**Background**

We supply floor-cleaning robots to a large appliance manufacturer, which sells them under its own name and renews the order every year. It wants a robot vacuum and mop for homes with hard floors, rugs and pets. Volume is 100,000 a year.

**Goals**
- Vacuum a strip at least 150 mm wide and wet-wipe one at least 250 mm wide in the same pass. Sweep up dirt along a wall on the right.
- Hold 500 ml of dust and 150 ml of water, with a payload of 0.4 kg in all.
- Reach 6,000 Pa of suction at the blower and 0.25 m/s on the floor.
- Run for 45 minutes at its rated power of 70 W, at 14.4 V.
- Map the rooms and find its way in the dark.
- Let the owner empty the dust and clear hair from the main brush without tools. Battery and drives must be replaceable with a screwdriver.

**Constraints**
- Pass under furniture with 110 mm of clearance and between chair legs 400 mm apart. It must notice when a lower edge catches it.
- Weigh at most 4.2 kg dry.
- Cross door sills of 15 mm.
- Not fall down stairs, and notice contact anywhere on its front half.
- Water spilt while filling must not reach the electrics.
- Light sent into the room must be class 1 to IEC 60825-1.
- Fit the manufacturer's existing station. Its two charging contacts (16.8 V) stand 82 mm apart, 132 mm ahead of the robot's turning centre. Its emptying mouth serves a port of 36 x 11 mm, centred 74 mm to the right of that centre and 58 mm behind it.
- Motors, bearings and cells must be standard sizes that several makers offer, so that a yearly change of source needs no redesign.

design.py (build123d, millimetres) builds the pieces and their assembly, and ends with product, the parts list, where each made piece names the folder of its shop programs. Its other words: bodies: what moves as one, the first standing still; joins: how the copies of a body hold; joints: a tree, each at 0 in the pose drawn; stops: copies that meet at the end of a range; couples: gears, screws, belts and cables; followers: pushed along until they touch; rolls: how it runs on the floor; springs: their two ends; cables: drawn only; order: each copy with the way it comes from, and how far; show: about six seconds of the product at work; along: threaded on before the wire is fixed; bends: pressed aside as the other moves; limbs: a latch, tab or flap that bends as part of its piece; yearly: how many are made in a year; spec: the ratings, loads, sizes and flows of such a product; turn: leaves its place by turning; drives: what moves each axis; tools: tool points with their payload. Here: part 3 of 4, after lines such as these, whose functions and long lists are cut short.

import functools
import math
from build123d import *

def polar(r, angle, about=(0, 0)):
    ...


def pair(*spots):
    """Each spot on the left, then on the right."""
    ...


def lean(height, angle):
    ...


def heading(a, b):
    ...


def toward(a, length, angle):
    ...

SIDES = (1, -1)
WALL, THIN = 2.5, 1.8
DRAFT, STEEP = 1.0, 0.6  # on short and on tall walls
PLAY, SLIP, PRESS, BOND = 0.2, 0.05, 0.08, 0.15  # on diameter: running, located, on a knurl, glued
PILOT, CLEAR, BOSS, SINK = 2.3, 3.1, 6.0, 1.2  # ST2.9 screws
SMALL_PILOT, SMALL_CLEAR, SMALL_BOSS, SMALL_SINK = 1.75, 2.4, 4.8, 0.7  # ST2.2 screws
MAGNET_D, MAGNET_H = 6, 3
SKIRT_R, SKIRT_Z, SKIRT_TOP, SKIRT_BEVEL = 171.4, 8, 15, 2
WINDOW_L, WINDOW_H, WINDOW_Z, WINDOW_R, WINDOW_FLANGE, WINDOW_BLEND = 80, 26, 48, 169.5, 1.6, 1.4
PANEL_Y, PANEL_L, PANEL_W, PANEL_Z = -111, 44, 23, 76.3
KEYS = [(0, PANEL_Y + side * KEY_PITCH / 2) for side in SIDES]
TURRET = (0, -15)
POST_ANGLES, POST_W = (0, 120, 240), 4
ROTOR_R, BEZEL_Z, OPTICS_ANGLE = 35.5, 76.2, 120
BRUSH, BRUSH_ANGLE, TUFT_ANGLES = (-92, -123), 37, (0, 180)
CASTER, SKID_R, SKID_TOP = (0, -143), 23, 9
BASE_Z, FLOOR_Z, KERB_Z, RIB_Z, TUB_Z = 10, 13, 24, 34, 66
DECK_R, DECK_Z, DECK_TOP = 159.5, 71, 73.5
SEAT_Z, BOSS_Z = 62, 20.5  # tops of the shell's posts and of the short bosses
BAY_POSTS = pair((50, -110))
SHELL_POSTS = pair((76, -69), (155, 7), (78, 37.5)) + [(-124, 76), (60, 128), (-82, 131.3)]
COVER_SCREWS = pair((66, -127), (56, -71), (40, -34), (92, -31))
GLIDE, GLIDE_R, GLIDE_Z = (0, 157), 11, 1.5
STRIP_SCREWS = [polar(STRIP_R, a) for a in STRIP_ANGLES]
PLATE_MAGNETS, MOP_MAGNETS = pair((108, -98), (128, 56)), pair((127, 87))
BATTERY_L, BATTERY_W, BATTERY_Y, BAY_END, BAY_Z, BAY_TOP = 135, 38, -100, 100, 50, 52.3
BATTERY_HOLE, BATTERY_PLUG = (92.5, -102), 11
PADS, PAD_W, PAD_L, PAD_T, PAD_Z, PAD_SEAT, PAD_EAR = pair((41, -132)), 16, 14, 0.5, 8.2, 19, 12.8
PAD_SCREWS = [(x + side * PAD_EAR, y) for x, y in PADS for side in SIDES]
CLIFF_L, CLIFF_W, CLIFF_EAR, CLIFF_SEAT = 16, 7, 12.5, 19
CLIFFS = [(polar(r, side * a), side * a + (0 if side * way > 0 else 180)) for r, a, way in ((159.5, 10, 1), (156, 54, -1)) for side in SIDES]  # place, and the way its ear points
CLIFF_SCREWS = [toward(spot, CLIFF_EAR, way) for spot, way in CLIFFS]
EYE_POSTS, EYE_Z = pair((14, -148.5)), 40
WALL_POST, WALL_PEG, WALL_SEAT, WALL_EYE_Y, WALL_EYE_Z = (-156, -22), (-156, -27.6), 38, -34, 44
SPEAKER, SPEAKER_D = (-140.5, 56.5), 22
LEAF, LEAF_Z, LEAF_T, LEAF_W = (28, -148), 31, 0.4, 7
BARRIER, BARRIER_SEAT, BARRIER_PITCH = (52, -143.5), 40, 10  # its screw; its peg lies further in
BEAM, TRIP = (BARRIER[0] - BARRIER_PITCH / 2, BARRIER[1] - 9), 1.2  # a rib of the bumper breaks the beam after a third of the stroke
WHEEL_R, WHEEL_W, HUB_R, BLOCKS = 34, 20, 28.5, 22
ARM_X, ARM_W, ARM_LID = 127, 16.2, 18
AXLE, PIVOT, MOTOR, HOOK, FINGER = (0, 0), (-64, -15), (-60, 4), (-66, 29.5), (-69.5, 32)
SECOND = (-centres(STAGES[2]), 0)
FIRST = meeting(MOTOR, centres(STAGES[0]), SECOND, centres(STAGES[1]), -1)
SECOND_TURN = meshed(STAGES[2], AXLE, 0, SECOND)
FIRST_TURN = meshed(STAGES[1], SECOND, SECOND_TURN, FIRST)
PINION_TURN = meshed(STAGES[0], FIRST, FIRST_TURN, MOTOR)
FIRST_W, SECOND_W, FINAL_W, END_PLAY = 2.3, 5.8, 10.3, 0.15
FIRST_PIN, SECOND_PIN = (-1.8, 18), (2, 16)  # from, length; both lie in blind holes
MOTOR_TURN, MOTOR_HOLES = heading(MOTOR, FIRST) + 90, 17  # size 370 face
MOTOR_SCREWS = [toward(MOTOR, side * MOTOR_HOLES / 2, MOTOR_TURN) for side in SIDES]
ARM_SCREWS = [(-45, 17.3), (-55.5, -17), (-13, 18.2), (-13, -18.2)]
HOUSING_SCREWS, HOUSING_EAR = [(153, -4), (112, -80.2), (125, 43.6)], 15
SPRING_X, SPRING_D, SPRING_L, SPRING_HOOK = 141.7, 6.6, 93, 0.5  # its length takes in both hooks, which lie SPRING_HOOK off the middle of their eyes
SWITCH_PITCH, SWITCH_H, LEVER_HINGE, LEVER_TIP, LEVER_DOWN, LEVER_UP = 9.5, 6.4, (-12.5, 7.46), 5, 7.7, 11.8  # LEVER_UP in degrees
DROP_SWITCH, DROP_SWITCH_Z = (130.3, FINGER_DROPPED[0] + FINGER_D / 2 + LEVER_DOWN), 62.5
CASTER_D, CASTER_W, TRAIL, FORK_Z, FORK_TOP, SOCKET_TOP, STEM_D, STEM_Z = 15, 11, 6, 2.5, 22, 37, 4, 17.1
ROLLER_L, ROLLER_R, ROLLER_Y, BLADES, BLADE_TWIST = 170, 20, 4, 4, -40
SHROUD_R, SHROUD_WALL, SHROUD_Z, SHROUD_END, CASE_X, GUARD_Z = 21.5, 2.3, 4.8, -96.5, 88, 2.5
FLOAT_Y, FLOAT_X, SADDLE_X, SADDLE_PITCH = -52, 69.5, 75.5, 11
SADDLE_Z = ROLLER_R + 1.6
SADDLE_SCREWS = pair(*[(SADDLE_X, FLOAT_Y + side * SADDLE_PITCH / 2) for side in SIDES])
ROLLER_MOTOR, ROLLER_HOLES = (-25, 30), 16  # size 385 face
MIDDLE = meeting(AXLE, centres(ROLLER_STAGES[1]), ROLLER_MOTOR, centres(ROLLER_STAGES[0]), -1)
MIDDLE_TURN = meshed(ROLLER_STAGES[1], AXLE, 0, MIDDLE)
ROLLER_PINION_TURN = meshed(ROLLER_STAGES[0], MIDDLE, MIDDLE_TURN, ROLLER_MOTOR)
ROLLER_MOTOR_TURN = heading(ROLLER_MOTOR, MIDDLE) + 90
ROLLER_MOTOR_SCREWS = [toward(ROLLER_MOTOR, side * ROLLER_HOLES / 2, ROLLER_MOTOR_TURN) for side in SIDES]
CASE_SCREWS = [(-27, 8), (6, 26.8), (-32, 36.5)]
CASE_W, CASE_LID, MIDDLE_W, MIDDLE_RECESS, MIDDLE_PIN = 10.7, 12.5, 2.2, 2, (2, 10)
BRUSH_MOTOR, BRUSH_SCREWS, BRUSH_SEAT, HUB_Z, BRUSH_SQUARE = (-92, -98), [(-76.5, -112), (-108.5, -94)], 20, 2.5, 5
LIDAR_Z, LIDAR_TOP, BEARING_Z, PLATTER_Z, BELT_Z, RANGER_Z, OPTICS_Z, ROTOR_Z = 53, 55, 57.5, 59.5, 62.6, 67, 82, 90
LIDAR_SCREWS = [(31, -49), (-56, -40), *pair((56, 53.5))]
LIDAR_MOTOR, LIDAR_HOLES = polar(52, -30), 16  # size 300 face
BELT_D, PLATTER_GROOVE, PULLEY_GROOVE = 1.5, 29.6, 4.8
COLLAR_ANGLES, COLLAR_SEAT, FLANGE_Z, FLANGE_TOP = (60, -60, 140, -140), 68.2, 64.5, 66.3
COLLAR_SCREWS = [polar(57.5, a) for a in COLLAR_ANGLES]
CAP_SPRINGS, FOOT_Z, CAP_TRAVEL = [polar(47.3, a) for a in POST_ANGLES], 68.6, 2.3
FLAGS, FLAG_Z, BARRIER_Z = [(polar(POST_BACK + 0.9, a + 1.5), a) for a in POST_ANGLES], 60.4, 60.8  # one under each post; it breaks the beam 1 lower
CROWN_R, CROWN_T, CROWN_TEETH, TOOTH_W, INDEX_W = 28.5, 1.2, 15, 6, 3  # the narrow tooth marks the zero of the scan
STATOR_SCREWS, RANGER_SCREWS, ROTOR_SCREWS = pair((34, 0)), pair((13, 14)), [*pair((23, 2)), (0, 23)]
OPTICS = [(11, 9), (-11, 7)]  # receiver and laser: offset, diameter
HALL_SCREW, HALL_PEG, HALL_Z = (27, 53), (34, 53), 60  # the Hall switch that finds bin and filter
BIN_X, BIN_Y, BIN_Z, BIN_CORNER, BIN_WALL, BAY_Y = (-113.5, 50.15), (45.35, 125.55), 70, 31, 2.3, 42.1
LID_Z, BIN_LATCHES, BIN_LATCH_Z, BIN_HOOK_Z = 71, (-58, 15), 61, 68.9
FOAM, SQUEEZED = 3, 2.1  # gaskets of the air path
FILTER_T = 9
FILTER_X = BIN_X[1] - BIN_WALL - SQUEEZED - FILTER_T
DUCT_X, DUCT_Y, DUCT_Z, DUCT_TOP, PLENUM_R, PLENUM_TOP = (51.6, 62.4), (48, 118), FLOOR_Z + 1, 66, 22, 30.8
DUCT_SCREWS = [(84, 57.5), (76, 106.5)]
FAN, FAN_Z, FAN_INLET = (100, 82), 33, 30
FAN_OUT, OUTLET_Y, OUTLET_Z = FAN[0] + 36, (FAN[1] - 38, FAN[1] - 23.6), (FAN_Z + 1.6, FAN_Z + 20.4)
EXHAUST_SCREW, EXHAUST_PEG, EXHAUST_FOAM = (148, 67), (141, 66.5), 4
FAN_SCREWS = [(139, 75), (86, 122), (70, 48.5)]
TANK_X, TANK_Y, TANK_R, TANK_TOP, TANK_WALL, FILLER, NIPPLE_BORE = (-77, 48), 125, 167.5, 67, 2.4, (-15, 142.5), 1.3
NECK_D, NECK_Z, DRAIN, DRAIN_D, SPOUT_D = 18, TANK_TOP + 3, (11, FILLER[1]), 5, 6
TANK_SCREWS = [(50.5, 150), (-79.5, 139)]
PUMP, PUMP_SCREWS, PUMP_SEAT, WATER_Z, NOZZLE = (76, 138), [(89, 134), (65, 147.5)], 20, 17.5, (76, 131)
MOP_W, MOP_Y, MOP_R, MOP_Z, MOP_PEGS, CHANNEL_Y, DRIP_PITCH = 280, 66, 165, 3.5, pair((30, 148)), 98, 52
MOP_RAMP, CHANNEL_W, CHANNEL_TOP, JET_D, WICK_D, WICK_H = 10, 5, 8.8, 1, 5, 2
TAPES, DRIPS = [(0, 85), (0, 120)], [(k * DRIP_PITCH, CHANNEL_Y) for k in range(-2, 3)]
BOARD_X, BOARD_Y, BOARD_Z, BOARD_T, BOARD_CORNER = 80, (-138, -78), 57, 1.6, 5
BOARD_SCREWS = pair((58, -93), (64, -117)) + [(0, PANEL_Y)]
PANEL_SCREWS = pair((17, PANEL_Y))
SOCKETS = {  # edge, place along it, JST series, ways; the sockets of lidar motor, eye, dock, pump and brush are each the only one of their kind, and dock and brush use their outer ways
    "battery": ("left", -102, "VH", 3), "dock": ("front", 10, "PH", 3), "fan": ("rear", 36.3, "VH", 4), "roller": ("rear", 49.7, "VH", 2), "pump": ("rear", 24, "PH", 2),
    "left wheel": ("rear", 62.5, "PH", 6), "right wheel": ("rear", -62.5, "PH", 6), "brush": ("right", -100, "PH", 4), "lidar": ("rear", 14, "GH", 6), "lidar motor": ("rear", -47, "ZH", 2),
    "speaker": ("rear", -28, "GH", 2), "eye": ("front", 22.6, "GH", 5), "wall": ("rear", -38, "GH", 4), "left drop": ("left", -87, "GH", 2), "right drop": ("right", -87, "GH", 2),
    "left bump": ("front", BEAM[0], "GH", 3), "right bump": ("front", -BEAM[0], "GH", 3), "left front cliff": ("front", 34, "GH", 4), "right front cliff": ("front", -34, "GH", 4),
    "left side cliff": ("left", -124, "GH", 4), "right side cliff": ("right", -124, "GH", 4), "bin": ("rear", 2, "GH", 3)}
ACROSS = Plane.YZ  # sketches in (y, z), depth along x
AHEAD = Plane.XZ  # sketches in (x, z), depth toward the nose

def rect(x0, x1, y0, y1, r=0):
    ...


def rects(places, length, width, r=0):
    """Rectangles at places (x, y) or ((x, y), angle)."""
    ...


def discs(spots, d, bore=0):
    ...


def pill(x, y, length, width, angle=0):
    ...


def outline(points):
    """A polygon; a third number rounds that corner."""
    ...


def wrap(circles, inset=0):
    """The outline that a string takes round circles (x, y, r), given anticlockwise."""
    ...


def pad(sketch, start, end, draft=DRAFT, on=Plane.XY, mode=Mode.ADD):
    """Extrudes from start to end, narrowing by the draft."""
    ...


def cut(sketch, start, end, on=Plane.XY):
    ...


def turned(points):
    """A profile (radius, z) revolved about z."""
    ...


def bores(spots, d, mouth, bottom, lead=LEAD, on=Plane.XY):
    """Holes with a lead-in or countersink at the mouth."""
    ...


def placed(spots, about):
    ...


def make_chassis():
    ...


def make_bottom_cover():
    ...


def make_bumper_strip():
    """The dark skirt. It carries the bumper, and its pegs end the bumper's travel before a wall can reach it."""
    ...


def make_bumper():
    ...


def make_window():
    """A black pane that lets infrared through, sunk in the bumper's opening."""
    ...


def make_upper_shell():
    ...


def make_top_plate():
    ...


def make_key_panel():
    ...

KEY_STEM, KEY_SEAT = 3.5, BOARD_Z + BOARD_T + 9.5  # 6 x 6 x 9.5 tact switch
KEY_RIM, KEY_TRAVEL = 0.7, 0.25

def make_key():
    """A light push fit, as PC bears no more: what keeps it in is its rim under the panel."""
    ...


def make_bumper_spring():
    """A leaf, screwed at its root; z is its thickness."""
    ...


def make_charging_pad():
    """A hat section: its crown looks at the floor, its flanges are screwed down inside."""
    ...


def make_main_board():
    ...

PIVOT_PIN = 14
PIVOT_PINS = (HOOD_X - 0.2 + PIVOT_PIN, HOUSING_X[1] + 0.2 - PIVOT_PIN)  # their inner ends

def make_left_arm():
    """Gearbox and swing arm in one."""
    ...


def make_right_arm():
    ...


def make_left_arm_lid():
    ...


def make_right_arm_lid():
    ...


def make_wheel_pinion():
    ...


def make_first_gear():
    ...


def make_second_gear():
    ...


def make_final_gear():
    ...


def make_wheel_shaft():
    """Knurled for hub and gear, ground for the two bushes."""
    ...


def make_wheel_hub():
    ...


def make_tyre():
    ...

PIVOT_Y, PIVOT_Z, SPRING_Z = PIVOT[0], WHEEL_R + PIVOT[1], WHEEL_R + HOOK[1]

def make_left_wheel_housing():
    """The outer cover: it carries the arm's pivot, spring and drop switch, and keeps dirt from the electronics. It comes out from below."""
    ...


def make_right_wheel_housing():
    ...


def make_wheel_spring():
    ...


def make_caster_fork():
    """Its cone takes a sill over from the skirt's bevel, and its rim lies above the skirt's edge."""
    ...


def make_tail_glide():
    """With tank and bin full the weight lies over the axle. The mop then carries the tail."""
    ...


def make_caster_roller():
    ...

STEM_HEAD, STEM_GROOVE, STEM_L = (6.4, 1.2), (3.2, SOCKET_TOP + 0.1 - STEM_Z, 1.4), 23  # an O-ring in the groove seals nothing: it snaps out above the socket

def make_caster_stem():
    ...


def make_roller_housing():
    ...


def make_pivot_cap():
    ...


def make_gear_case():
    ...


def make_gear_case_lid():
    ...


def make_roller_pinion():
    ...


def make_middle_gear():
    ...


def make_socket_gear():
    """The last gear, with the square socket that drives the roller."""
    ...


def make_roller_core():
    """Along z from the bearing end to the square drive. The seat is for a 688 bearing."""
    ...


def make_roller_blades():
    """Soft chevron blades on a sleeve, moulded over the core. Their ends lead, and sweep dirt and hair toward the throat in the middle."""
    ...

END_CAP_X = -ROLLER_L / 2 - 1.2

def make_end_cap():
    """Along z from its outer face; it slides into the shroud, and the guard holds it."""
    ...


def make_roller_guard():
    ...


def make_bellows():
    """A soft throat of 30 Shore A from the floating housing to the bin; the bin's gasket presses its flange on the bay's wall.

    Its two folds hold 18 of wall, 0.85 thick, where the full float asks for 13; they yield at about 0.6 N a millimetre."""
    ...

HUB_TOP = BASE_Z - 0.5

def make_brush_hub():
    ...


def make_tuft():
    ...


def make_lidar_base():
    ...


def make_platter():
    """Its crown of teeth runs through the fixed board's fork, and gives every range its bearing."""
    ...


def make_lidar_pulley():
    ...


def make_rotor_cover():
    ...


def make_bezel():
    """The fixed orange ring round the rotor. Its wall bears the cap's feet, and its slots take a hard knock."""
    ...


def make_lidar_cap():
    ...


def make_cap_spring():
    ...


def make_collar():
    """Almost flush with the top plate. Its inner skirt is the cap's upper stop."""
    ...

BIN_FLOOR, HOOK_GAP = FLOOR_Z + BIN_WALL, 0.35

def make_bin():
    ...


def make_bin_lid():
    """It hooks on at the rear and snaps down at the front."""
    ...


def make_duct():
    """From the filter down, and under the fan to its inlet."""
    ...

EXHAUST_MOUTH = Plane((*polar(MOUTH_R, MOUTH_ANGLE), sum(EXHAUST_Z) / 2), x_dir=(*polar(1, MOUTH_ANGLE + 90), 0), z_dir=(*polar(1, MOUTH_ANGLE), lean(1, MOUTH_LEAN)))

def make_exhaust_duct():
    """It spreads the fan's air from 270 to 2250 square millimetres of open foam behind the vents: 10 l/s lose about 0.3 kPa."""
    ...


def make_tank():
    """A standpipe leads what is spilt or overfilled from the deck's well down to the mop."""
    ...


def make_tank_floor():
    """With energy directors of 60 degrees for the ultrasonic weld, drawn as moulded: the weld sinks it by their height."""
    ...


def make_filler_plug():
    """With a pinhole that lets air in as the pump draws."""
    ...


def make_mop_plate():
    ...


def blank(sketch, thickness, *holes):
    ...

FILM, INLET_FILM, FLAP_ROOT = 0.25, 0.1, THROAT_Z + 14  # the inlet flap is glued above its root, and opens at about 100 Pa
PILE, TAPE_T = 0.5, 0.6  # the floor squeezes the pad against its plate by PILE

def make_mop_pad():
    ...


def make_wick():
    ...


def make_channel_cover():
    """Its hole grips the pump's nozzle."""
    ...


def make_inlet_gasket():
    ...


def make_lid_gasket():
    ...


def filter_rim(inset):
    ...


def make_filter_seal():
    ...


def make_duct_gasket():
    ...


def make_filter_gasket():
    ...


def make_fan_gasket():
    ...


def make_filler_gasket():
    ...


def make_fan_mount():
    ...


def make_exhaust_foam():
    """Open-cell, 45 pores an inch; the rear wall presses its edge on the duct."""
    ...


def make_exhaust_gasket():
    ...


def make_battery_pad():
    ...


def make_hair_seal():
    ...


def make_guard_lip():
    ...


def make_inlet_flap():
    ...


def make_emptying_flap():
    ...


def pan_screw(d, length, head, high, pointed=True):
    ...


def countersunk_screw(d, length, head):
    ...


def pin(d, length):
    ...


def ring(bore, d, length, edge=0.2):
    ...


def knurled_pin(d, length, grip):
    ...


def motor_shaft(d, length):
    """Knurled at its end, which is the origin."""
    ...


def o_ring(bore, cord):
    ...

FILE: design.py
def motor_can(d, length, boss, shaft, holes, thread):
    with BuildPart() as p:
        add(turned([(shaft / 2 + 0.03, -length), (d / 2, -length, 0.6), (d / 2, 0, 0.8), (boss / 2, 0), (boss / 2, 1.5), (shaft / 2 + 0.03, 1.5)]))
        bores(pair((holes / 2, 0)), thread, 0, -4, 0)
    return p.part


def make_wheel_motor():
    can = motor_can(24.4, 31, 6.4, 2, MOTOR_HOLES, 3)
    with BuildPart() as p:
        add(can)
        pad(discs([AXLE], 23, 5), -31, -32.6, 0)  # encoder board, with two Hall sensors and the socket
        pad(rects([(toward(AXLE, 8.4, a), a) for a in (135, 225)], 1.6, 4), -32.6, -36.5, 0)
        pad(rects([(toward(AXLE, 9.5, 90 - MOTOR_TURN), 90 - MOTOR_TURN)], 5, 12), -32.6, -38, 0)
    return p.part


def make_wheel_rotor():
    with BuildPart() as p:
        add(motor_shaft(2, 41))
        pad(discs([AXLE], 12), -43, -40, 0)  # the encoder's magnet
    return p.part


def make_fan():
    """A brushless blower: scroll, motor housing and driver board."""
    def scroll(inset):
        with BuildSketch() as s:
            add(wrap([(-1, -3, 36.6), (0, 1.5, 33.2), (-2.6, -1, 34.6)], inset))
            add(rect(0, FAN_OUT - FAN[0] + inset, OUTLET_Y[0] - FAN[1] - 1.6 + inset, OUTLET_Y[1] - FAN[1] + 1.6 - inset))
        return s.sketch

    ears = placed(FAN_SCREWS, (-FAN[0], -FAN[1]))
    with BuildPart() as p:
        pad(scroll(0), 0, 22, 0)
        for ear in ears:
            pad(pill(*toward(ear, -5, heading(AXLE, ear)), 19, 9, heading(AXLE, ear)), 0, 2, 0)
        cut(scroll(1.6), 1.6, 20.4)
        add(turned([(1.53, 20.4), (21, 20.4), (21, 22), (19, 29), (1.53, 29)]))
        pad(discs([AXLE], 34, 8), 29, 30.6, 0)
        pad(rect(-17, -10, -6, 6), 30.6, 36, 0)
        bores([AXLE], 3.06, 20.4, 22, 0)
        bores([AXLE], FAN_INLET, 0, 1.6, 0)
        bores(ears, CLEAR, 0, 2, 0)
    return p.part


def make_impeller():
    with BuildSketch() as vanes:
        with PolarLocations(0, 9):
            add(outline([(13, 0), (20, -8), (23, -17), (23.8, -16.4), (21, -7.6), (13.8, 0.6)]))
    with BuildPart() as p:
        add(turned([(0, 10), (3, 10), (9, 17.6), (29, 17.6), (29, 19), (1.5, 19), (1.5, 28.5), (0, 28.5)]))
        pad(vanes.sketch, 17.6, 4, 0)
        pad(discs([AXLE], 58, FAN_INLET), 2.8, 4, 0)
    return p.part


def make_brush_motor():
    """A flat gearmotor; the origin is its output, on the chassis floor."""
    motor, ears = (0, BRUSH_MOTOR[1] - BRUSH[1]), placed(BRUSH_SCREWS, (-BRUSH[0], -BRUSH[1]))
    with BuildPart() as p:
        pad(wrap([(0, 0, 10.3), (*motor, 12.4)]), 0, 13, 0)
        pad(discs([motor], 24), 13, 35, 0)
        pad(discs([AXLE], 12), 0, BASE_Z - FLOOR_Z, 0)
        for x, y in ears:
            pad(pill(0.7 * x, y, 0.6 * abs(x) + 7, 7), BRUSH_SEAT - FLOOR_Z, BRUSH_SEAT - FLOOR_Z + 2, 0)
        bores(ears, CLEAR, BRUSH_SEAT - FLOOR_Z, BRUSH_SEAT - FLOOR_Z + 2, 0)
        bores([AXLE], 8.06, BASE_Z - FLOOR_Z, 10, 0)
    return p.part


def make_brush_shaft():
    end = HUB_Z + 4 - FLOOR_Z
    with BuildPart() as p:
        pad(discs([AXLE], 8), HUB_TOP + 0.2 - FLOOR_Z, 9.9, 0)
        pad(rects([AXLE], BRUSH_SQUARE, BRUSH_SQUARE), HUB_TOP + 0.2 - FLOOR_Z, end, 0)
        bores([AXLE], 3, end, end + 8, 0)
    return p.part


def make_pump():
    ears, nozzle = placed(PUMP_SCREWS, (-PUMP[0], -PUMP[1])), (0, NOZZLE[1] - PUMP[1])
    level, foot = WATER_Z - FLOOR_Z, PUMP_SEAT - FLOOR_Z
    with BuildPart() as p:
        add(turned([(0, 0), (10, 0), (10, 16), (8, 16), (8, 40, 1), (0, 40)]))
        for ear in ears:
            pad(pill(*toward(ear, -3, heading(AXLE, ear)), 12.6, 6.6, heading(AXLE, ear)), foot, foot + 2, 0)
        pad(discs([(0, level)], 3.2), -9, -17, 0, ACROSS)
        pad(discs([nozzle], 3), 0, -4.4, 0)
        pad(discs([nozzle], 3), -4.4, -5.2, 25)
        bores([(0, level)], 1.5, -17, 0, 0, ACROSS)
        bores([nozzle], 1.5, -5.2, level, 0)
        bores(ears, CLEAR, foot, foot + 2, 0)
    return p.part


def make_battery():
    with BuildPart() as p:
        pad(rect(-BATTERY_W / 2, BATTERY_W / 2, 0, BATTERY_W, 8), -BATTERY_L / 2, BATTERY_L / 2, 0, ACROSS)
        pad(rect(-8.5, 4.5, 11, 21), BATTERY_L / 2, BATTERY_L / 2 + BATTERY_PLUG, 0, ACROSS)  # JST VH, unplugged in the bay
    return p.part


FILTER_MAGNET = (FILTER_X + FILTER_T / 2, BIN_Y[0] + 2.7 + MAGNET_H, HALL_Z + 3)  # the floor of its seat


def make_filter():
    y0, y1, top = BIN_Y[0] + 2.5, BIN_Y[1] - 2.5, BIN_Z - 0.1
    pleats = [(FILTER_X + 4.5 + way * 3.2, y0 + 5 + k * (y1 - y0 - 10) / 26) for k, way in zip(range(27), SIDES * 14)]
    with BuildPart() as p:
        pad(rect(FILTER_X, FILTER_X + FILTER_T, y0, y1, 2), top, BIN_FLOOR, STEEP)
        chamfer(p.edges().group_by(Axis.Z)[0], 1)
        cut(filter_rim(3.5), FILTER_X, FILTER_X + FILTER_T, ACROSS)
        pad(outline([(x - 0.6, y) for x, y in pleats] + [(x + 0.6, y) for x, y in pleats[::-1]]), BIN_FLOOR + 3, top - 3, 0)
        bores([FILTER_MAGNET[::2]], MAGNET_D + 0.1, -y0, -FILTER_MAGNET[1], 0, AHEAD)
    return p.part


def make_bin_sensor():
    """A Hall switch and its socket on a small board. It finds 20 mT at 8 from the filter's magnet, and needs 5."""
    (x, y), top = HALL_SCREW, HALL_Z + 1.6
    with BuildPart() as p:
        pad(rect(x - 3, FILTER_MAGNET[0] + 8, y - 5, y + 3.3, 1), HALL_Z, top, 0)
        pad(rects([(FILTER_MAGNET[0], y + 2.4)], 4, 1.5), top, top + 3, 0)
        pad(rects([(FILTER_MAGNET[0] + 5.8, y - 1)], 4.2, 7), top, top + 4.2, 0)
        bores([HALL_SCREW], SMALL_CLEAR, HALL_Z, top, 0)
        bores([HALL_PEG], 1.8 + PLAY, HALL_Z, top, 0)
    return p.part

def make_switch():
    """A microswitch that lies on its side; the origin is its screw hole."""
    with BuildPart() as p:
        pad(rect(-14.7, 5.1, -2.9, 7.3, 0.5), 0, SWITCH_H, 0)
        cut(rect(-8.8, -6.2, 5.5, 7.3), 1.6, 4.8)
        bores([AXLE, (-SWITCH_PITCH, 0)], 2.35, 0, SWITCH_H, 0)
    return p.part


def make_switch_lever():
    """With the button that it presses."""
    length, along = LEVER_TIP - LEVER_HINGE[0], lambda reach: toward(LEVER_HINGE, reach, LEVER_UP)
    with BuildPart() as p:
        pad(pill(*along(length / 2), length + 0.3, 0.3, LEVER_UP), 1.4, 5, 0)
        pad(rects([(toward(along(5), 0.7, LEVER_UP - 90), LEVER_UP)], 1.8, 1.4), 1.7, 4.7, 0)
    return p.part


def make_bump_sensor():
    """A slotted light barrier with its socket; the origin is midway between its holes, and its fork looks toward the nose."""
    beam = BEAM[1] - BARRIER[1]
    with BuildPart() as p:
        pad(rect(-8, 8, -3.5, 3, 1), 0, 1.6, 0)
        pad(rect(-5, 5, beam - 2, -3), 0, 5, 0)
        cut(rect(-2.4, 2.4, beam - 2, beam + 4), 0, 5)
        pad(rect(-2.4, 2.4, -3, 2), 1.6, 5, 0)
        bores(pair((BARRIER_PITCH / 2, 0)), SMALL_CLEAR, 0, 1.6, 0)
    return p.part


def make_key_switch():
    with BuildPart() as p:
        pad(rects([AXLE], 6, 6), 0, 3.5, 0)
        bores([AXLE], KEY_STEM + 0.1, 3.5, 1, 0)
    return p.part


def make_cliff_sensor():
    with BuildPart() as p:
        pad(rects([AXLE], CLIFF_L, CLIFF_W), BASE_Z, CLIFF_SEAT + 4, 0)
        pad(pill(CLIFF_EAR - 3, 0, 12, 6), CLIFF_SEAT, CLIFF_SEAT + 2, 0)
        bores([(CLIFF_EAR, 0)], SMALL_CLEAR, CLIFF_SEAT, CLIFF_SEAT + 2, 0)
        bores(pair((4, 0)), 4.5, BASE_Z, BASE_Z + 1.5, 0)
    return p.part


def make_front_sensor():
    """Two line lasers, camera and two docking receivers behind the window."""
    with BuildPart() as p:
        pad(rect(-27, 27, EYE_Z, EYE_Z + 15, 3), 152.5, 159, 0, AHEAD)
        pad(rects([(x, y - 1.5) for x, y in EYE_POSTS], 7, 9, 2), EYE_Z, EYE_Z + 2, 0)
        pad(discs([(0, WINDOW_Z)], 9), 159, 161.5, 0, AHEAD)
        pad(discs(pair((11, WINDOW_Z), (21, WINDOW_Z)), 5), 159, 160.5, 0, AHEAD)
        bores(EYE_POSTS, SMALL_CLEAR, EYE_Z, EYE_Z + 2, 0)
    return p.part


def make_wall_sensor():
    with BuildPart() as p:
        pad(rect(-164, -155, WALL_EYE_Y - 4, WALL_EYE_Y + 4, 1), WALL_EYE_Z - 10, WALL_EYE_Z + 10, 0)
        pad(pill(WALL_POST[0] - 1, WALL_POST[1] - 4, 16, 8, 90), WALL_SEAT, WALL_SEAT + 2, 0)
        bores([WALL_POST], CLEAR, WALL_SEAT, WALL_SEAT + 2, 0)
        bores([WALL_PEG], 2 + PLAY, WALL_SEAT, WALL_SEAT + 2, 0)
        bores([(WALL_EYE_Y, WALL_EYE_Z + side * 4.5) for side in SIDES], 5, -164, -163, 0, ACROSS)
    return p.part


def make_speaker():
    r = SPEAKER_D / 2
    return turned([(0, 0), (r, 0), (r, 6), (r - 1.5, 6), (4, 4), (0, 5)])


LIDAR_SOCKET = (SOCKETS["lidar"][1], -37)


def make_lidar_board():
    """The fixed board: sending coil, the fork that reads the platter's crown, and the cap's three light barriers."""
    top = LIDAR_TOP + 1.6
    with BuildPart() as p:
        pad(discs([AXLE], 66, 31.4), LIDAR_TOP, top, 0)
        pad(rects([(polar(34, a), a) for a in POST_ANGLES] + [LIDAR_SOCKET], 13, 14), LIDAR_TOP, top, 0)
        pad(discs(STATOR_SCREWS, 7), LIDAR_TOP, top, 0)
        pad(discs([AXLE], 50, 34), top, top + 1, 0)
        pad(rects([(0, CROWN_R + side * 2.1) for side in SIDES], 4, 2), top, PLATTER_Z - 0.5, 0)
        pad(rects([(toward(spot, side * 3.4, a), a) for spot, a in FLAGS for side in SIDES], 2.2, 4), top, BARRIER_Z, 0)
        pad(rects([(LIDAR_SOCKET[0], LIDAR_SOCKET[1] - 4)], 10, 5), top, top + 4.4, 0)
        bores(STATOR_SCREWS, SMALL_CLEAR, LIDAR_TOP, top, 0)
    return p.part


def make_ranger():
    """Laser, lens and line sensor on their board, with two balance weights."""
    top = RANGER_Z + 1.6
    with BuildPart() as p:
        pad(discs([AXLE], 54), RANGER_Z, top, 0)
        pad(rect(-17, 17, -20, -2, 2), top, OPTICS_Z + 5, 0)
        for x, d in OPTICS:
            pad(discs([(x, OPTICS_Z)], d), 20, 27.5, 0, AHEAD)
        pad(discs(pair((6.5, 17.5)), 5), top, top + 8, 0)
        cut(discs(ROTOR_SCREWS, 6), RANGER_Z, top)
        bores(RANGER_SCREWS, SMALL_CLEAR, RANGER_Z, top, 0)
    return p.part


def make_belt():
    path = wrap([(*AXLE, PLATTER_GROOVE + BELT_D / 2), (*LIDAR_MOTOR, PULLEY_GROOVE + BELT_D / 2)]).wire()
    with BuildPart() as p:
        sweep(Plane(path @ 0, z_dir=path % 0) * discs([AXLE], BELT_D), path)
    return p.part


# Places


def on_arm(side, spot=AXLE, depth=0, turn=None):
    """A place in the left (1) or right (-1) gearbox."""
    frame = Plane((side * ARM_X, 0, WHEEL_R), x_dir=(0, side, 0), z_dir=(side, 0, 0)).location
    return frame * Pos(side * spot[0], spot[1], depth) * Rot(0, 0, 0 if turn is None else turn if side > 0 else 180 - turn)


def on_roller(spot=AXLE, depth=0, turn=0):
    return Plane((CASE_X, ROLLER_Y, ROLLER_R), x_dir=(0, 1, 0), z_dir=(1, 0, 0)).location * Pos(*spot, depth) * Rot(0, 0, turn)


def on_turret(spot=AXLE, z=0, turn=0):
    return Pos(*TURRET, z) * Rot(0, 0, turn) * Pos(*spot)


def down(spots, z):
    return [Pos(*spot, z) for spot in spots]


def up(spots, z):
    return [Pos(*spot, z) * Rot(180, 0, 0) for spot in spots]


def lying(side, spot, z):
    """A microswitch with its lever toward the nose and outward."""
    return Pos(side * spot[0], spot[1], z) * (Pos(0, 0, SWITCH_H) * Rot(180, 0, 0) if side > 0 else Rot(0, 0, 180))


def on_bin_front(depth):
    return Pos(0, BIN_Y[0], BIN_Z) * Rot(STEEP, 0, 0) * Pos(0, depth, -BIN_Z) * AHEAD.location


def on_leaf(side):
    return Plane((side * LEAF[0], LEAF[1] + lean(3.5, STEEP), LEAF_Z), x_dir=(side, 0, 0), z_dir=(0, -1, 0)).location


ROLLER_END = -ROLLER_L / 2 - CASE_X
BOARD_TOP = BOARD_Z + BOARD_T
TUBE_X, TUBE_L = TANK_X[1] + 2, 14

if __name__ == "__main__":
    pan, small_pan, long_pan = pan_screw(2.9, 9.5, 5.5, 2.4), pan_screw(2.2, 6.5, 4.2, 1.83), pan_screw(2.2, 13, 4.2, 1.83)
    sunk, small_sunk, long_sunk = countersunk_screw(2.9, 9.5, 5.5), countersunk_screw(2.2, 6.5, 3.8), countersunk_screw(2.2, 9.5, 3.8)
    fan_screw, wick = pan_screw(2.9, 13, 5.5, 2.4), make_wick()
    m3, m25, m2 = pan_screw(3, 5, 5.6, 2.4, False), pan_screw(2.5, 5, 5, 2.1, False), pan_screw(2, 4, 4, 1.6, False)
    magnet = turned([(0, 0), (2.85, 0), (3, 0.2), (3, 2.8), (2.85, 3), (0, 3)])
    key, key_switch, plunger = make_key(), make_key_switch(), turned([(0, 1 + KEY_TRAVEL), (KEY_STEM / 2, 1 + KEY_TRAVEL), (KEY_STEM / 2, 9.5), (0, 9.5)])
    leaf, switch, lever, contact, cliff = make_bumper_spring(), make_switch(), make_switch_lever(), make_charging_pad(), make_cliff_sensor()
    motor, rotor, pinion, first, second, final = make_wheel_motor(), make_wheel_rotor(), make_wheel_pinion(), make_first_gear(), make_second_gear(), make_final_gear()
    shaft, hub, tyre, spring = make_wheel_shaft(), make_wheel_hub(), make_tyre(), make_wheel_spring()
    long_bush, short_bush = ring(5.05, 8, 8), ring(4.05, 7, 4)
    first_pin, second_pin, pivot_pin, float_pin = pin(2, FIRST_PIN[1]), pin(3, SECOND_PIN[1]), knurled_pin(4, PIVOT_PIN, 6), knurled_pin(3, 12, 4.6)
    cap, seal, tuft, cap_spring, mount, cushion = make_pivot_cap(), make_hair_seal(), make_tuft(), make_cap_spring(), make_fan_mount(), make_battery_pad()
    barrier, tape = make_bump_sensor(), blank(rects([AXLE], 160, 15, 2), TAPE_T)
    led = turned([(0, -4), (0.7, -4), (0.7, 0), (1.9, 0), (1.9, 1), (1.5, 1), (1.5, 5.16, 1.3), (0, 5.16)])
    assembly = Compound(children=[
        Pos() * make_chassis(),  # Chassis-1
        Pos() * make_bottom_cover(),  # Bottom cover-1
        *[at * sunk for at in up(COVER_SCREWS, SKIRT_Z)],  # Cover screw
        Pos() * make_bumper_strip(),  # Bumper strip-1
        *[at * sunk for at in up(STRIP_SCREWS, SKIRT_Z)],  # Strip screw
        Pos() * make_upper_shell(),  # Upper shell-1
        *[at * pan for at in down(BAY_POSTS + SHELL_POSTS, SEAT_Z + 2)],  # Shell screw
        Pos() * make_top_plate(),  # Top plate-1
        *[at * magnet for at in down(PLATE_MAGNETS, DECK_TOP - MAGNET_H)],  # Plate magnet
        *[at * magnet for at in down(PLATE_MAGNETS, DECK_TOP - 2 * MAGNET_H)],  # Deck magnet
        Pos(0, PANEL_Y) * make_key_panel(),  # Key panel-1
        *[at * long_sunk for at in down(PANEL_SCREWS, DECK_TOP)],  # Panel screw
        *[at * key for at in down(KEYS, 0)],  # Key
        *[at * key_switch for at in down(KEYS, BOARD_TOP)],  # Key switch
        *[at * plunger for at in down(KEYS, BOARD_TOP)],  # Key plunger
        Pos(0, 0, BOARD_Z) * make_main_board(),  # Main board-1
        *[at * small_pan for at in down(BOARD_SCREWS, BOARD_TOP)],  # Board screw
        Pos(0, BATTERY_Y, BASE_Z) * make_battery(),  # Battery-1
        *[at * cushion for at in down(pair((45, BATTERY_Y)), BASE_Z + BATTERY_W)],  # Battery pad
        *[at * contact for at in down(PADS, PAD_Z)],  # Charging pad
        *[at * small_pan for at in down(PAD_SCREWS, PAD_SEAT + PAD_T)],  # Pad screw
        *[Location(*place) * cliff for place in CLIFFS],  # Cliff sensor
        *[at * small_pan for at in down(CLIFF_SCREWS, CLIFF_SEAT + 2)],  # Cliff screw
        Pos() * make_front_sensor(),  # Front sensor-1
        *[at * small_pan for at in down(EYE_POSTS, EYE_Z + 2)],  # Front sensor screw
        Pos() * make_wall_sensor(),  # Wall sensor-1
        Pos(*WALL_POST, WALL_SEAT + 2) * pan,  # Wall sensor screw-1
        Pos(*SPEAKER, FLOOR_Z) * make_speaker(),  # Speaker-1
        Pos() * make_bumper(),  # Bumper-1
        Pos() * make_window(),  # Window-1
        *[on_leaf(side) * leaf for side in SIDES],  # Bumper spring
        *[on_leaf(side) * Pos(0, 0, LEAF_T) * small_pan for side in SIDES],  # Leaf screw
        *[at * barrier for at in down(pair((BEAM[0], BARRIER[1])), BARRIER_SEAT)],  # Bump sensor
        *[at * small_pan for at in down(pair(BARRIER), BARRIER_SEAT + 1.6)],  # Bump sensor screw
        *[lying(side, DROP_SWITCH, DROP_SWITCH_Z) * switch for side in SIDES],  # Microswitch
        *[lying(side, DROP_SWITCH, DROP_SWITCH_Z) * lever for side in SIDES],  # Switch lever
        *[at * long_pan for at in down(pair(DROP_SWITCH), DROP_SWITCH_Z + SWITCH_H)],  # Switch screw
        Pos() * make_left_wheel_housing(),  # Left wheel housing-1
        Pos() * make_right_wheel_housing(),  # Right wheel housing-1
        *[at * sunk for at in up(pair(*HOUSING_SCREWS), SKIRT_Z)],  # Housing screw
        on_arm(1) * make_left_arm(),  # Left arm-1
        on_arm(-1) * make_right_arm(),  # Right arm-1
        on_arm(1) * make_left_arm_lid(),  # Left arm lid-1
        on_arm(-1) * make_right_arm_lid(),  # Right arm lid-1
        *[on_arm(side, spot, ARM_LID) * small_sunk for spot in ARM_SCREWS for side in SIDES],  # Arm screw
        *[on_arm(side, PIVOT, x - ARM_X) * Rot(flip, 0, 0) * pivot_pin for x, flip in zip(PIVOT_PINS, (180, 0)) for side in SIDES],  # Pivot pin
        *[on_arm(side, MOTOR, 0, MOTOR_TURN if side > 0 else MOTOR_TURN + 180) * motor for side in SIDES],  # Wheel motor
        *[on_arm(side, MOTOR, 6) * rotor for side in SIDES],  # Wheel rotor
        *[on_arm(side, spot, THIN) * m3 for spot in MOTOR_SCREWS for side in SIDES],  # Wheel motor screw
        *[on_arm(side, MOTOR, FIRST_W - 0.2, PINION_TURN) * pinion for side in SIDES],  # Wheel pinion
        *[on_arm(side, FIRST, FIRST_PIN[0]) * first_pin for side in SIDES],  # First pin
        *[on_arm(side, FIRST, FIRST_W, FIRST_TURN) * first for side in SIDES],  # First gear
        *[on_arm(side, SECOND, SECOND_PIN[0]) * second_pin for side in SIDES],  # Second pin
        *[on_arm(side, SECOND, SECOND_W, SECOND_TURN) * second for side in SIDES],  # Second gear
        *[on_arm(side, AXLE, 0, 0) * final for side in SIDES],  # Final gear
        *[on_arm(side) * shaft for side in SIDES],  # Wheel shaft
        *[on_arm(side, AXLE, -5.7) * long_bush for side in SIDES],  # Long bush
        *[at * short_bush for at in (on_arm(1, AXLE, 12.8), on_arm(-1, AXLE, 12.8), on_roller(AXLE, 7.4))],  # Short bush
        *[on_arm(side) * hub for side in SIDES],  # Wheel hub
        *[on_arm(side) * Rot(0, 0, -90) * tyre for side in SIDES],  # Tyre
        *[Pos(side * SPRING_X, HOOK[0] + SPRING_HOOK, SPRING_Z) * Rot(-90, 0, 0) * spring for side in SIDES],  # Wheel spring
        Pos(*CASTER) * make_caster_fork(),  # Caster fork-1
        Pos(*CASTER, STEM_Z) * make_caster_stem(),  # Caster stem-1
        Pos(*CASTER, STEM_Z + STEM_GROOVE[1] + 0.4) * o_ring(STEM_GROOVE[0], 0.8),  # Stem ring-1
        Pos(8.2, CASTER[1] + TRAIL, CASTER_D / 2) * Rot(0, -90, 0) * knurled_pin(3, 16, 1.9),  # Caster pin-1
        Pos(0, CASTER[1] + TRAIL, CASTER_D / 2) * Rot(0, 90, 0) * make_caster_roller(),  # Caster roller-1
        Pos(*GLIDE) * make_tail_glide(),  # Tail glide-1
        Pos(*GLIDE, FLOOR_Z) * sunk,  # Glide screw-1
        Pos() * make_roller_housing(),  # Roller housing-1
        *[Pos(side * (FLOAT_X - 2), FLOAT_Y, ROLLER_R) * Rot(0, side * 90, 0) * float_pin for side in SIDES],  # Float pin
        *[at * cap for at in down(pair((SADDLE_X, FLOAT_Y)), SADDLE_Z)],  # Pivot cap
        *[at * small_pan for at in down(SADDLE_SCREWS, SADDLE_Z + 2)],  # Pivot cap screw
        on_roller() * make_gear_case(),  # Gear case-1
        *[on_roller(spot, -THIN) * Rot(180, 0, 0) * small_pan for spot in CASE_SCREWS[:2]],  # Case screw
        on_roller() * make_gear_case_lid(),  # Gear case lid-1
        *[on_roller(spot, CASE_LID) * small_sunk for spot in CASE_SCREWS],  # Case lid screw
        on_roller(ROLLER_MOTOR, 0, ROLLER_MOTOR_TURN) * motor_can(27.7, 38, 10, 2.3, ROLLER_HOLES, 2.5),  # Roller motor-1
        on_roller(ROLLER_MOTOR, 6) * motor_shaft(2.3, 45),  # Roller rotor-1
        *[on_roller(spot, 1.7) * m25 for spot in ROLLER_MOTOR_SCREWS],  # Roller motor screw
        on_roller(ROLLER_MOTOR, 1.9, ROLLER_PINION_TURN) * make_roller_pinion(),  # Roller pinion-1
        on_roller(MIDDLE, MIDDLE_PIN[0]) * pin(3, MIDDLE_PIN[1]),  # Middle pin-1
        on_roller(MIDDLE, MIDDLE_W, MIDDLE_TURN) * make_middle_gear(),  # Middle gear-1
        on_roller() * make_socket_gear(),  # Socket gear-1
        on_roller(AXLE, ROLLER_END) * make_roller_core(),  # Roller core-1
        on_roller(AXLE, ROLLER_END) * make_roller_blades(),  # Roller blades-1
        *[on_roller(AXLE, depth) * seal for depth in (ROLLER_END - 1, ROLLER_END + ROLLER_L)],  # Hair seal
        on_roller(AXLE, ROLLER_END) * ring(10.7, 16, 5, 0.3),  # Roller bearing outer-1
        on_roller(AXLE, ROLLER_END) * ring(8, 10.6, 5, 0.05),  # Roller bearing inner-1
        on_roller(AXLE, END_CAP_X - 2 - CASE_X) * make_end_cap(),  # End cap-1
        Pos() * make_roller_guard(),  # Roller guard-1
        Pos(0, ROLLER_Y + 18.5, GUARD_Z - 2) * make_guard_lip(),  # Guard lip-1
        Pos() * make_bellows(),  # Bellows-1
        Pos(*BRUSH, FLOOR_Z) * make_brush_motor(),  # Brush gearmotor-1
        Pos(*BRUSH, FLOOR_Z) * Rot(0, 0, BRUSH_ANGLE) * make_brush_shaft(),  # Brush shaft-1
        *[at * pan for at in down(BRUSH_SCREWS, BRUSH_SEAT + 2)],  # Gearmotor screw
        Pos(*BRUSH) * Rot(0, 0, BRUSH_ANGLE) * make_brush_hub(),  # Brush hub-1
        *[Pos(*BRUSH) * Rot(0, 0, BRUSH_ANGLE + a) * tuft for a in TUFT_ANGLES],  # Tuft
        up([BRUSH], HUB_Z + 2.5)[0] * pan_screw(3, 8, 5.6, 2.4, False),  # Brush screw-1
        on_turret() * make_lidar_base(),  # Lidar base-1
        *[on_turret(spot, LIDAR_TOP) * pan for spot in LIDAR_SCREWS],  # Lidar screw
        on_turret(AXLE, BEARING_Z + 2) * led,  # Data receiver-1
        on_turret() * make_lidar_board(),  # Lidar board-1
        *[on_turret(spot, LIDAR_TOP + 1.6) * small_pan for spot in STATOR_SCREWS],  # Lidar board screw
        on_turret() * make_bin_sensor(),  # Bin sensor-1
        on_turret(HALL_SCREW, HALL_Z + 1.6) * small_pan,  # Bin sensor screw-1
        on_turret(LIDAR_MOTOR, LIDAR_Z) * motor_can(24.4, 12.3, 6.3, 2, LIDAR_HOLES, 2),  # Lidar motor-1
        on_turret(LIDAR_MOTOR, BELT_Z + 2.2) * motor_shaft(2, 23.8),  # Lidar motor rotor-1
        *[on_turret(toward(LIDAR_MOTOR, side * LIDAR_HOLES / 2, 0), LIDAR_TOP) * m2 for side in SIDES],  # Lidar motor screw
        on_turret(LIDAR_MOTOR) * make_lidar_pulley(),  # Lidar pulley-1
        on_turret(AXLE, BELT_Z) * make_belt(),  # Belt-1
        on_turret(AXLE, BEARING_Z) * ring(17, 19.9, 5, 0.05),  # Lidar bearing inner-1
        on_turret(AXLE, BEARING_Z) * ring(20, 26, 5, 0.3),  # Lidar bearing outer-1
        on_turret(AXLE, 0, OPTICS_ANGLE) * make_platter(),  # Platter-1
        on_turret(AXLE, PLATTER_Z - 1.2) * ring(34, 50, 1.2),  # Rotor coil-1
        on_turret(AXLE, 0, OPTICS_ANGLE) * make_ranger(),  # Ranger-1
        *[on_turret(spot, RANGER_Z + 1.6, OPTICS_ANGLE) * small_pan for spot in RANGER_SCREWS],  # Ranger screw
        on_turret(AXLE, 0, OPTICS_ANGLE) * make_rotor_cover(),  # Rotor cover-1
        *[on_turret(spot, ROTOR_Z, OPTICS_ANGLE) * small_sunk for spot in ROTOR_SCREWS],  # Rotor screw
        on_turret() * make_bezel(),  # Bezel-1
        *[on_turret(spot, LIDAR_TOP) * cap_spring for spot in CAP_SPRINGS],  # Cap spring
        on_turret() * make_lidar_cap(),  # Lidar cap-1
        on_turret() * make_collar(),  # Collar-1
        *[on_turret(spot, COLLAR_SEAT) * pan for spot in COLLAR_SCREWS],  # Collar screw
        Pos() * make_bin(),  # Bin-1
        Pos() * make_bin_lid(),  # Bin lid-1
        Pos(0, 0, LID_Z - 1.5) * make_lid_gasket(),  # Lid gasket-1
        Pos() * make_filter(),  # Filter-1
        Pos(*FILTER_MAGNET) * Rot(90, 0, 0) * magnet,  # Filter magnet-1
        Pos(BIN_X[1] - BIN_WALL, 0, BIN_Z) * Rot(0, STEEP, 0) * Pos(-FOAM, 0, -BIN_Z) * ACROSS.location * make_filter_seal(),  # Filter seal-1
        on_bin_front(0) * make_inlet_gasket(),  # Inlet gasket-1
        on_bin_front(BIN_WALL + INLET_FILM) * make_inlet_flap(),  # Inlet flap-1
        Pos(0, 0, FLOOR_Z - FILM) * make_emptying_flap(),  # Emptying flap-1
        Pos() * make_duct(),  # Duct-1
        Pos(0, 0, FLOOR_Z) * make_duct_gasket(),  # Duct gasket-1
        *[at * sunk for at in up(DUCT_SCREWS, BASE_Z)],  # Duct screw
        Pos(DUCT_X[0], 0, DUCT_Z) * Rot(0, STEEP, 0) * Pos(-FOAM, 0, -DUCT_Z) * ACROSS.location * make_filter_gasket(),  # Filter gasket-1
        Pos(*FAN, PLENUM_TOP) * make_fan_gasket(),  # Fan gasket-1
        *[at * mount for at in down(FAN_SCREWS, FAN_Z - 2)],  # Fan mount
        Pos(*FAN, FAN_Z) * make_fan(),  # Fan-1
        Pos(*FAN, FAN_Z) * make_impeller(),  # Impeller-1
        *[at * fan_screw for at in down(FAN_SCREWS, FAN_Z + 2)],  # Fan screw
        Pos(FAN_OUT, 0, 0) * ACROSS.location * make_exhaust_gasket(),  # Exhaust gasket-1
        Pos() * make_exhaust_duct(),  # Exhaust duct-1
        Pos(*EXHAUST_SCREW, BOSS_Z + 2) * pan,  # Exhaust screw-1
        EXHAUST_MOUTH.location * make_exhaust_foam(),  # Exhaust foam-1
        Pos() * make_tank(),  # Tank-1
        Pos() * make_tank_floor(),  # Tank floor-1
        Pos(*FILLER, NECK_Z) * make_filler_plug(),  # Filler plug-1
        Pos(0, 0, TANK_TOP) * make_filler_gasket(),  # Filler gasket-1
        *[at * sunk for at in up(TANK_SCREWS, BASE_Z)],  # Tank screw
        Pos(*PUMP, FLOOR_Z) * make_pump(),  # Pump-1
        *[at * pan for at in down(PUMP_SCREWS, PUMP_SEAT + 2)],  # Pump screw
        Pos(TUBE_X, PUMP[1], WATER_Z) * Rot(0, 90, 0) * ring(3, 5, TUBE_L, 0.05),  # Water tube-1
        Pos() * make_mop_plate(),  # Mop plate-1
        Pos(0, 0, CHANNEL_TOP) * make_channel_cover(),  # Channel cover-1
        *[at * magnet for at in down(MOP_MAGNETS, BASE_Z)],  # Chassis magnet
        *[at * magnet for at in down(MOP_MAGNETS, BASE_Z - MAGNET_H)],  # Mop magnet
        *[at * tape for at in down(TAPES, MOP_Z - TAPE_T)],  # Mop tape
        *[at * wick for at in down(DRIPS, MOP_Z)],  # Wick
        Pos() * make_mop_pad(),  # Mop pad-1
    ])


# The product

X, Y, Z, DOWN, FORE, RIGHT = [1, 0, 0], [0, 1, 0], [0, 0, 1], [0, 0, -1], [0, -1, 0], [-1, 0, 0]
HANDS = [("left", 1, 1), ("right", -1, 2)]  # name, side, number of the copy
WHITE, DARK, BLACK, ORANGE, GREY, NATURAL = "#f3f3f3 plastic", "#3a3b3b plastic", "#1c1c1d plastic", "#f07d0c plastic", "#8d8f92 plastic", "#e9e6dc plastic"


def made(name, material, finish, **more):
    return name, {"folder": name.lower().replace(" ", "_"), "material": material, "finish": finish, **more}


def bought(name, what, finish=None, grams=None, **more):
    return name, {"bought": what, **({"finish": finish} if finish else {}), **({"grams": grams} if grams else {}), **more}


def tapped(d, pitch, spots, start, end):
    return [{"male": False, "d": d, "pitch": pitch, "from": [*spot, start], "to": [*spot, end]} for spot in spots]


def sunk_screws(names, d, pitch, length, grams):
    thread = [{"male": True, "d": d, "pitch": -pitch, "from": [0, 0, -0.45 * d], "to": [0, 0, -length]}]
    return [bought(name, f"countersunk tapping screw ISO 7050 ST{d}x{length}", "zinc steel", grams, material="steel", threads=thread) for name in names]


def each(name, count, first=1, step=1):
    return [f"{name}-{first + k * step}" for k in range(count)]


def put(copies, way=None, travel=30, **more):
    return {"put": [copies] if isinstance(copies, str) else copies, **({"from": way, "travel": travel} if way else {}), **more}


def in_arm(side, spot, depth=0):
    return [side * (ARM_X + depth), spot[0], WHEEL_R + spot[1]]


def in_case(spot, depth=0):
    return [CASE_X + depth, ROLLER_Y + spot[0], ROLLER_R + spot[1]]


def hinge(name, on, at, axis, **more):
    return {"name": name, "type": "hinge", "on": on, "moves": name, "at": at, "axis": axis, **more}

def slide(name, at, axis, travel, **more):
    return {"name": name, "type": "slide", "on": "frame", "moves": name, "at": at, "axis": axis, "range": [0, travel], **more}


def geared(follows, drive, stage, pinion, wheel):
    return {"follows": follows, "drive": drive, "ratio": -stage[2] / stage[1], "between": [pinion, wheel]}


def mouth(name):
    """Where a lead leaves its plug on the main board, and the way in which the plug's row runs."""
    edge, at, series, _ = SOCKETS[name]
    z = BOARD_TOP + {"GH": 2.2, "ZH": 2, "PH": 2.6, "VH": 4.7}[series]
    spot = {"front": (at, BOARD_Y[0], z), "rear": (at, BOARD_Y[1], z), "left": (BOARD_X, at, z), "right": (-BOARD_X, at, z)}[edge]
    return Vector(spot), Vector(X if edge in ("front", "rear") else Y)


def wire(name, d, colour, corners, end=None, beside=0):
    """A wire from its plug through these corners, bent to 3.3 diameters; None is the plug's own coordinate. end: its point on a moving body."""
    start, row = mouth(name)
    shift = (row + Vector(Z) * 0.8) * beside * d
    points = [point + shift for point in (start, *[Vector(*[s if c is None else c for c, s in zip(corner, start)]) for corner in corners])]
    ways = [(b - a).normalized() for a, b in zip(points, points[1:])]
    through = [("frame", points[0], ways[0])]
    for corner, before, after in zip(points[1:], ways, ways[1:]):
        reach = 3.3 * d * math.tan(math.radians(before.get_angle(after)) / 2)
        through += [("frame", corner - before * reach, before), ("frame", corner + after * reach, after)]
    through += [("frame", points[-1], ways[-1])] + ([(end[0], Vector(end[1]) + shift, end[2])] if end else [])
    return {"d": d, "finish": f"{colour} rubber", "through": [[body, [round(v, 2) for v in at], [round(v, 3) for v in way]] for body, at, way in through]}


def lead(name, d, corners, end=None):
    colours = ("red", "black", "yellow")[: SOCKETS[name][3]]
    return [wire(name, d, colour, corners, end, k - (len(colours) - 1) / 2) for k, colour in enumerate(colours)]


def wheel_module(hand, side, k):
    out, inward, arm = [side, 0, 0], [-side, 0, 0], hand.title()
    return [
        {"group": f"{hand} wheel", "steps": [put(f"Wheel hub-{k}"), put(f"Tyre-{k}", inward), put(f"Wheel shaft-{k}", out)]},  # the tyre is moulded on
        {"group": f"{hand} lid", "steps": [put(f"{arm} arm lid-1"), put(f"Short bush-{k}", inward, 10)]},
        {"group": f"{hand} gearbox", "steps": [
            put(f"{arm} arm-1"), put([f"Long bush-{k}", f"First pin-{k}", f"Second pin-{k}"], out), put([f"Wheel motor-{k}", f"Wheel rotor-{k}"], inward, 50),
            put(each("Wheel motor screw", 2, k, 2), out), put(f"Wheel pinion-{k}", out), put(f"First gear-{k}", out), put(f"Second gear-{k}", out),
            put(f"@{hand} wheel", inward, 60), put(f"Final gear-{k}", out), put(f"@{hand} lid", out), put(each("Arm screw", 4, k, 2), out, 15)]},
        {"group": f"{hand} module", "steps": [
            put(f"{arm} wheel housing-1"), put(f"@{hand} gearbox", DOWN, 70), put(f"Pivot pin-{k}", inward, 20), put(f"Pivot pin-{k + 2}", out, 20),
            put([f"Microswitch-{k}", f"Switch lever-{k}"], Z, 15), put(f"Switch screw-{k}", Z, 20), put(f"Wheel spring-{k}", Z, 15)]},
        put(f"@{hand} module", DOWN, 70), put(each("Housing screw", 3, k, 2), DOWN, 15)]


WHEEL_MOTOR = "brushed DC motor 370, 12 V 8 W 5000 rpm, stall 1.8 A, with knurled shaft and magnetic encoder"
ROLLER_DRIVE = "brushed DC motor 385, 14.4 V 15 W 9200 rpm, with knurled shaft"
BRUSH_DRIVE = "brushed DC motor with flat spur gearing 40:1, 14.4 V 2 W 200 rpm"
LIDAR_DRIVE = "brushed DC motor 300, 5 V 0.4 W 2000 rpm, with knurled shaft"
BLOWER = "brushless blower motor with impeller and driver, 14.4 V 50 W 34000 rpm 7000 Pa, on ball bearings"
MICROSWITCH, TACT = "hinge lever microswitch SS-01GL, gold contacts", "tact switch 6x6x9.5, 1.6 N"

product = {
    "name": "Robot vacuum and mop",
    "yearly": 100000,
    "pieces": dict([
        made("Chassis", "PC-ABS", DARK), made("Bottom cover", "PC-ABS", DARK), made("Bumper strip", "PC-ABS", DARK), made("Upper shell", "PC-ABS", WHITE), made("Top plate", "PC-ABS", WHITE),
        made("Bumper", "PC-ABS", WHITE), made("Window", "PC", "#050505 plastic"), made("Key panel", "PC", BLACK), made("Key", "PC", "#4b4b4d plastic"),
        made("Bumper spring", "stainless spring steel 301", "stainless steel", flexible=True), made("Charging pad", "brass C260", "gold"), made("Main board", "FR4", "green plastic"),
        made("Left wheel housing", "ABS", BLACK), made("Right wheel housing", "ABS", BLACK), made("Left arm", "PA6-GF30", BLACK), made("Right arm", "PA6-GF30", BLACK),
        made("Left arm lid", "PA6-GF30", BLACK), made("Right arm lid", "PA6-GF30", BLACK), made("Wheel pinion", "acetal (POM)", WHITE), made("First gear", "PA6", NATURAL),
        made("Second gear", "acetal (POM)", WHITE), made("Final gear", "PA6", NATURAL), made("Wheel shaft", "stainless steel 304", "stainless steel"), made("Wheel hub", "ABS", DARK),
        made("Tyre", "TPE", "black rubber"), made("Wheel spring", "spring steel", "steel"),
        made("Caster fork", "acetal (POM)", DARK), made("Caster roller", "PA6", BLACK), made("Caster stem", "stainless steel 304", "stainless steel"), made("Tail glide", "acetal (POM)", DARK),
        made("Roller housing", "ABS", GREY), made("Pivot cap", "acetal (POM)", BLACK), made("Gear case", "PA6-GF30", BLACK), made("Gear case lid", "PA6-GF30", BLACK),
        made("Roller pinion", "acetal (POM)", WHITE), made("Middle gear", "PA6", NATURAL), made("Socket gear", "acetal (POM)", WHITE), made("Roller core", "ABS", DARK),
        made("Roller blades", "TPE", ORANGE), made("Hair seal", "felt", "grey felt"), made("End cap", "acetal (POM)", GREY), made("Roller guard", "ABS", GREY),
        made("Guard lip", "rubber EPDM", "black rubber"), made("Bellows", "rubber EPDM", "grey rubber"), made("Brush hub", "PA6", BLACK),
        made("Lidar base", "ABS", BLACK), made("Platter", "ABS", BLACK), made("Lidar pulley", "acetal (POM)", WHITE), made("Rotor cover", "ABS", ORANGE), made("Bezel", "ABS", ORANGE),
        made("Lidar cap", "PC-ABS", WHITE), made("Cap spring", "stainless steel 304", "stainless steel"), made("Collar", "ABS", WHITE),
        made("Bin", "PC", "clear"), made("Bin lid", "PC", "clear"), made("Inlet flap", "PET", BLACK, flexible=True), made("Emptying flap", "PET", BLACK, flexible=True),
        made("Lid gasket", "foam", "black foam"), made("Filter seal", "foam", "black foam"), made("Inlet gasket", "foam", "black foam"),
        made("Duct", "ABS", WHITE), made("Duct gasket", "foam", "black foam"), made("Filter gasket", "foam", "black foam"), made("Fan gasket", "foam", "black foam"),
        made("Fan mount", "rubber NR", "black rubber"), made("Exhaust duct", "ABS", BLACK), made("Exhaust gasket", "foam", "black foam"), made("Exhaust foam", "foam", "grey foam"),
        made("Battery pad", "foam", "black foam"),
        made("Tank", "ABS", "clear"), made("Tank floor", "ABS", "clear"), made("Filler plug", "silicone", "grey rubber"), made("Filler gasket", "foam", "black foam"),
        made("Mop plate", "ABS", GREY), made("Channel cover", "rubber EPDM", "black rubber"),
        made("Wick", "felt", "white felt"), made("Mop pad", "felt", "grey felt"),  # the wicks are of polyester fibre
        *[bought(name, "TAPPING 2.9x9.5") for name in ("Shell screw", "Wall sensor screw", "Gearmotor screw", "Lidar screw", "Collar screw", "Pump screw", "Exhaust screw")],
        *[bought(name, "TAPPING 2.2x6.5") for name in ("Board screw", "Pad screw", "Cliff screw", "Front sensor screw", "Leaf screw", "Pivot cap screw", "Case screw", "Lidar board screw", "Ranger screw",
                                                       "Bin sensor screw", "Bump sensor screw")],
        *sunk_screws(("Cover screw", "Strip screw", "Housing screw", "Duct screw", "Tank screw", "Glide screw"), 2.9, 1.1, 9.5, 0.5),
        *sunk_screws(("Arm screw", "Case lid screw", "Rotor screw"), 2.2, 0.8, 6.5, 0.2), *sunk_screws(("Panel screw",), 2.2, 0.8, 9.5, 0.3),
        bought("Switch screw", "TAPPING 2.2x13"), bought("Fan screw", "TAPPING 2.9x13"), bought("Stem ring", "ORING 3.2x0.8"),
        bought("Wheel motor screw", "ISO7045 M3x5"), bought("Roller motor screw", "ISO7045 M2.5x5"), bought("Lidar motor screw", "ISO7045 M2x4"), bought("Brush screw", "ISO7045 M3x8"),
        bought("First pin", "ISO2338 2x18"), bought("Second pin", "ISO2338 3x16"), bought("Middle pin", "ISO2338 3x10"),
        *[bought(name, f"steel pin {size}, knurled at one end", "steel", grams, material="steel") for name, size, grams in (("Pivot pin", "4x14", 1.4), ("Caster pin", "3x16", 0.9), ("Float pin", "3x12", 0.7))],
        *[bought(name, "MAGNET 6x3") for name in ("Plate magnet", "Deck magnet", "Chassis magnet", "Mop magnet", "Filter magnet")],
        bought("Roller bearing outer", "BEARING 688"), bought("Roller bearing inner", "BEARING 688"), bought("Lidar bearing outer", "BEARING 6803"), bought("Lidar bearing inner", "BEARING 6803"),
        bought("Long bush", "oiled sintered bronze bush 5x8x8", "bronze", 1.6, material="sintered bronze"), bought("Short bush", "oiled sintered bronze bush 4x7x4", "bronze", 0.7, material="sintered bronze"),
        bought("Wheel motor", WHEEL_MOTOR, "zinc steel", 62, threads=tapped(3, 0.5, pair((MOTOR_HOLES / 2, 0)), 0, -4)), bought("Wheel rotor", WHEEL_MOTOR, "steel", 3),
        bought("Roller motor", ROLLER_DRIVE, "zinc steel", 84, threads=tapped(2.5, 0.45, pair((ROLLER_HOLES / 2, 0)), 0, -4)), bought("Roller rotor", ROLLER_DRIVE, "steel", 1.4),
        bought("Brush gearmotor", BRUSH_DRIVE, BLACK, 52), bought("Brush shaft", BRUSH_DRIVE, "brass", 4, threads=tapped(3, 0.5, [AXLE], HUB_Z + 4 - FLOOR_Z, HUB_Z + 12 - FLOOR_Z)),
        bought("Lidar motor", LIDAR_DRIVE, "zinc steel", 21, threads=tapped(2, 0.4, pair((LIDAR_HOLES / 2, 0)), 0, -4)), bought("Lidar motor rotor", LIDAR_DRIVE, "steel", 0.6),
        bought("Fan", BLOWER, WHITE, 145), bought("Impeller", BLOWER, BLACK, 35),
        bought("Pump", "diaphragm water pump 5 V 2 W with check valves", BLACK, 30),
        bought("Battery", "lithium-ion battery pack 4S2P 18650, 14.4 V 5200 mAh, with protection board and thermistor", "#1f74d6 plastic", 400),
        bought("Ranger", "laser triangulation ranging module 5 V 1 W, class 1, with data LED", BLACK, 32), bought("Rotor coil", "wireless power receiving coil 5 V on ferrite", "copper", 7),
        bought("Lidar board", "lidar base board 5 V 2 W with sending coil, angle sensor and three light barriers", "green plastic", 18),
        bought("Data receiver", "infrared photodiode 3 mm", BLACK, 0.2), bought("Belt", "O-ring belt 65x1.5", "black rubber", 0.5, material="rubber NBR"),
        bought("Front sensor", "obstacle and docking sensor module 5 V 0.5 W", BLACK, 14), bought("Wall sensor", "infrared wall sensor 3.3 V", BLACK, 4),
        bought("Cliff sensor", "infrared cliff sensor 3.3 V", BLACK, 3), bought("Bump sensor", "slotted light barrier 3.3 V with socket", BLACK, 1),
        bought("Bin sensor", "Hall switch board 3.3 V", "green plastic", 1), bought("Speaker", "speaker 22 mm, 8 ohm 1 W", BLACK, 6),
        bought("Microswitch", MICROSWITCH, BLACK, 1.6), bought("Switch lever", MICROSWITCH, "stainless steel", 0.2),
        bought("Key switch", TACT, BLACK, 0.2), bought("Key plunger", TACT, BLACK, 0.1),
        bought("Filter", "pleated HEPA filter H13 in its frame, 75x55x9", "white paper", 12),
        bought("Tuft", "nylon bristle tuft with root block", "#303030 plastic", 1, material="PA6", flexible=True),
        bought("Water tube", "silicone tube 3x5", "clear", 0.2, material="silicone", tube=5), bought("Mop tape", "hook-and-loop tape 15 mm", "white fabric", 1.5, material="fabric"),
    ]),
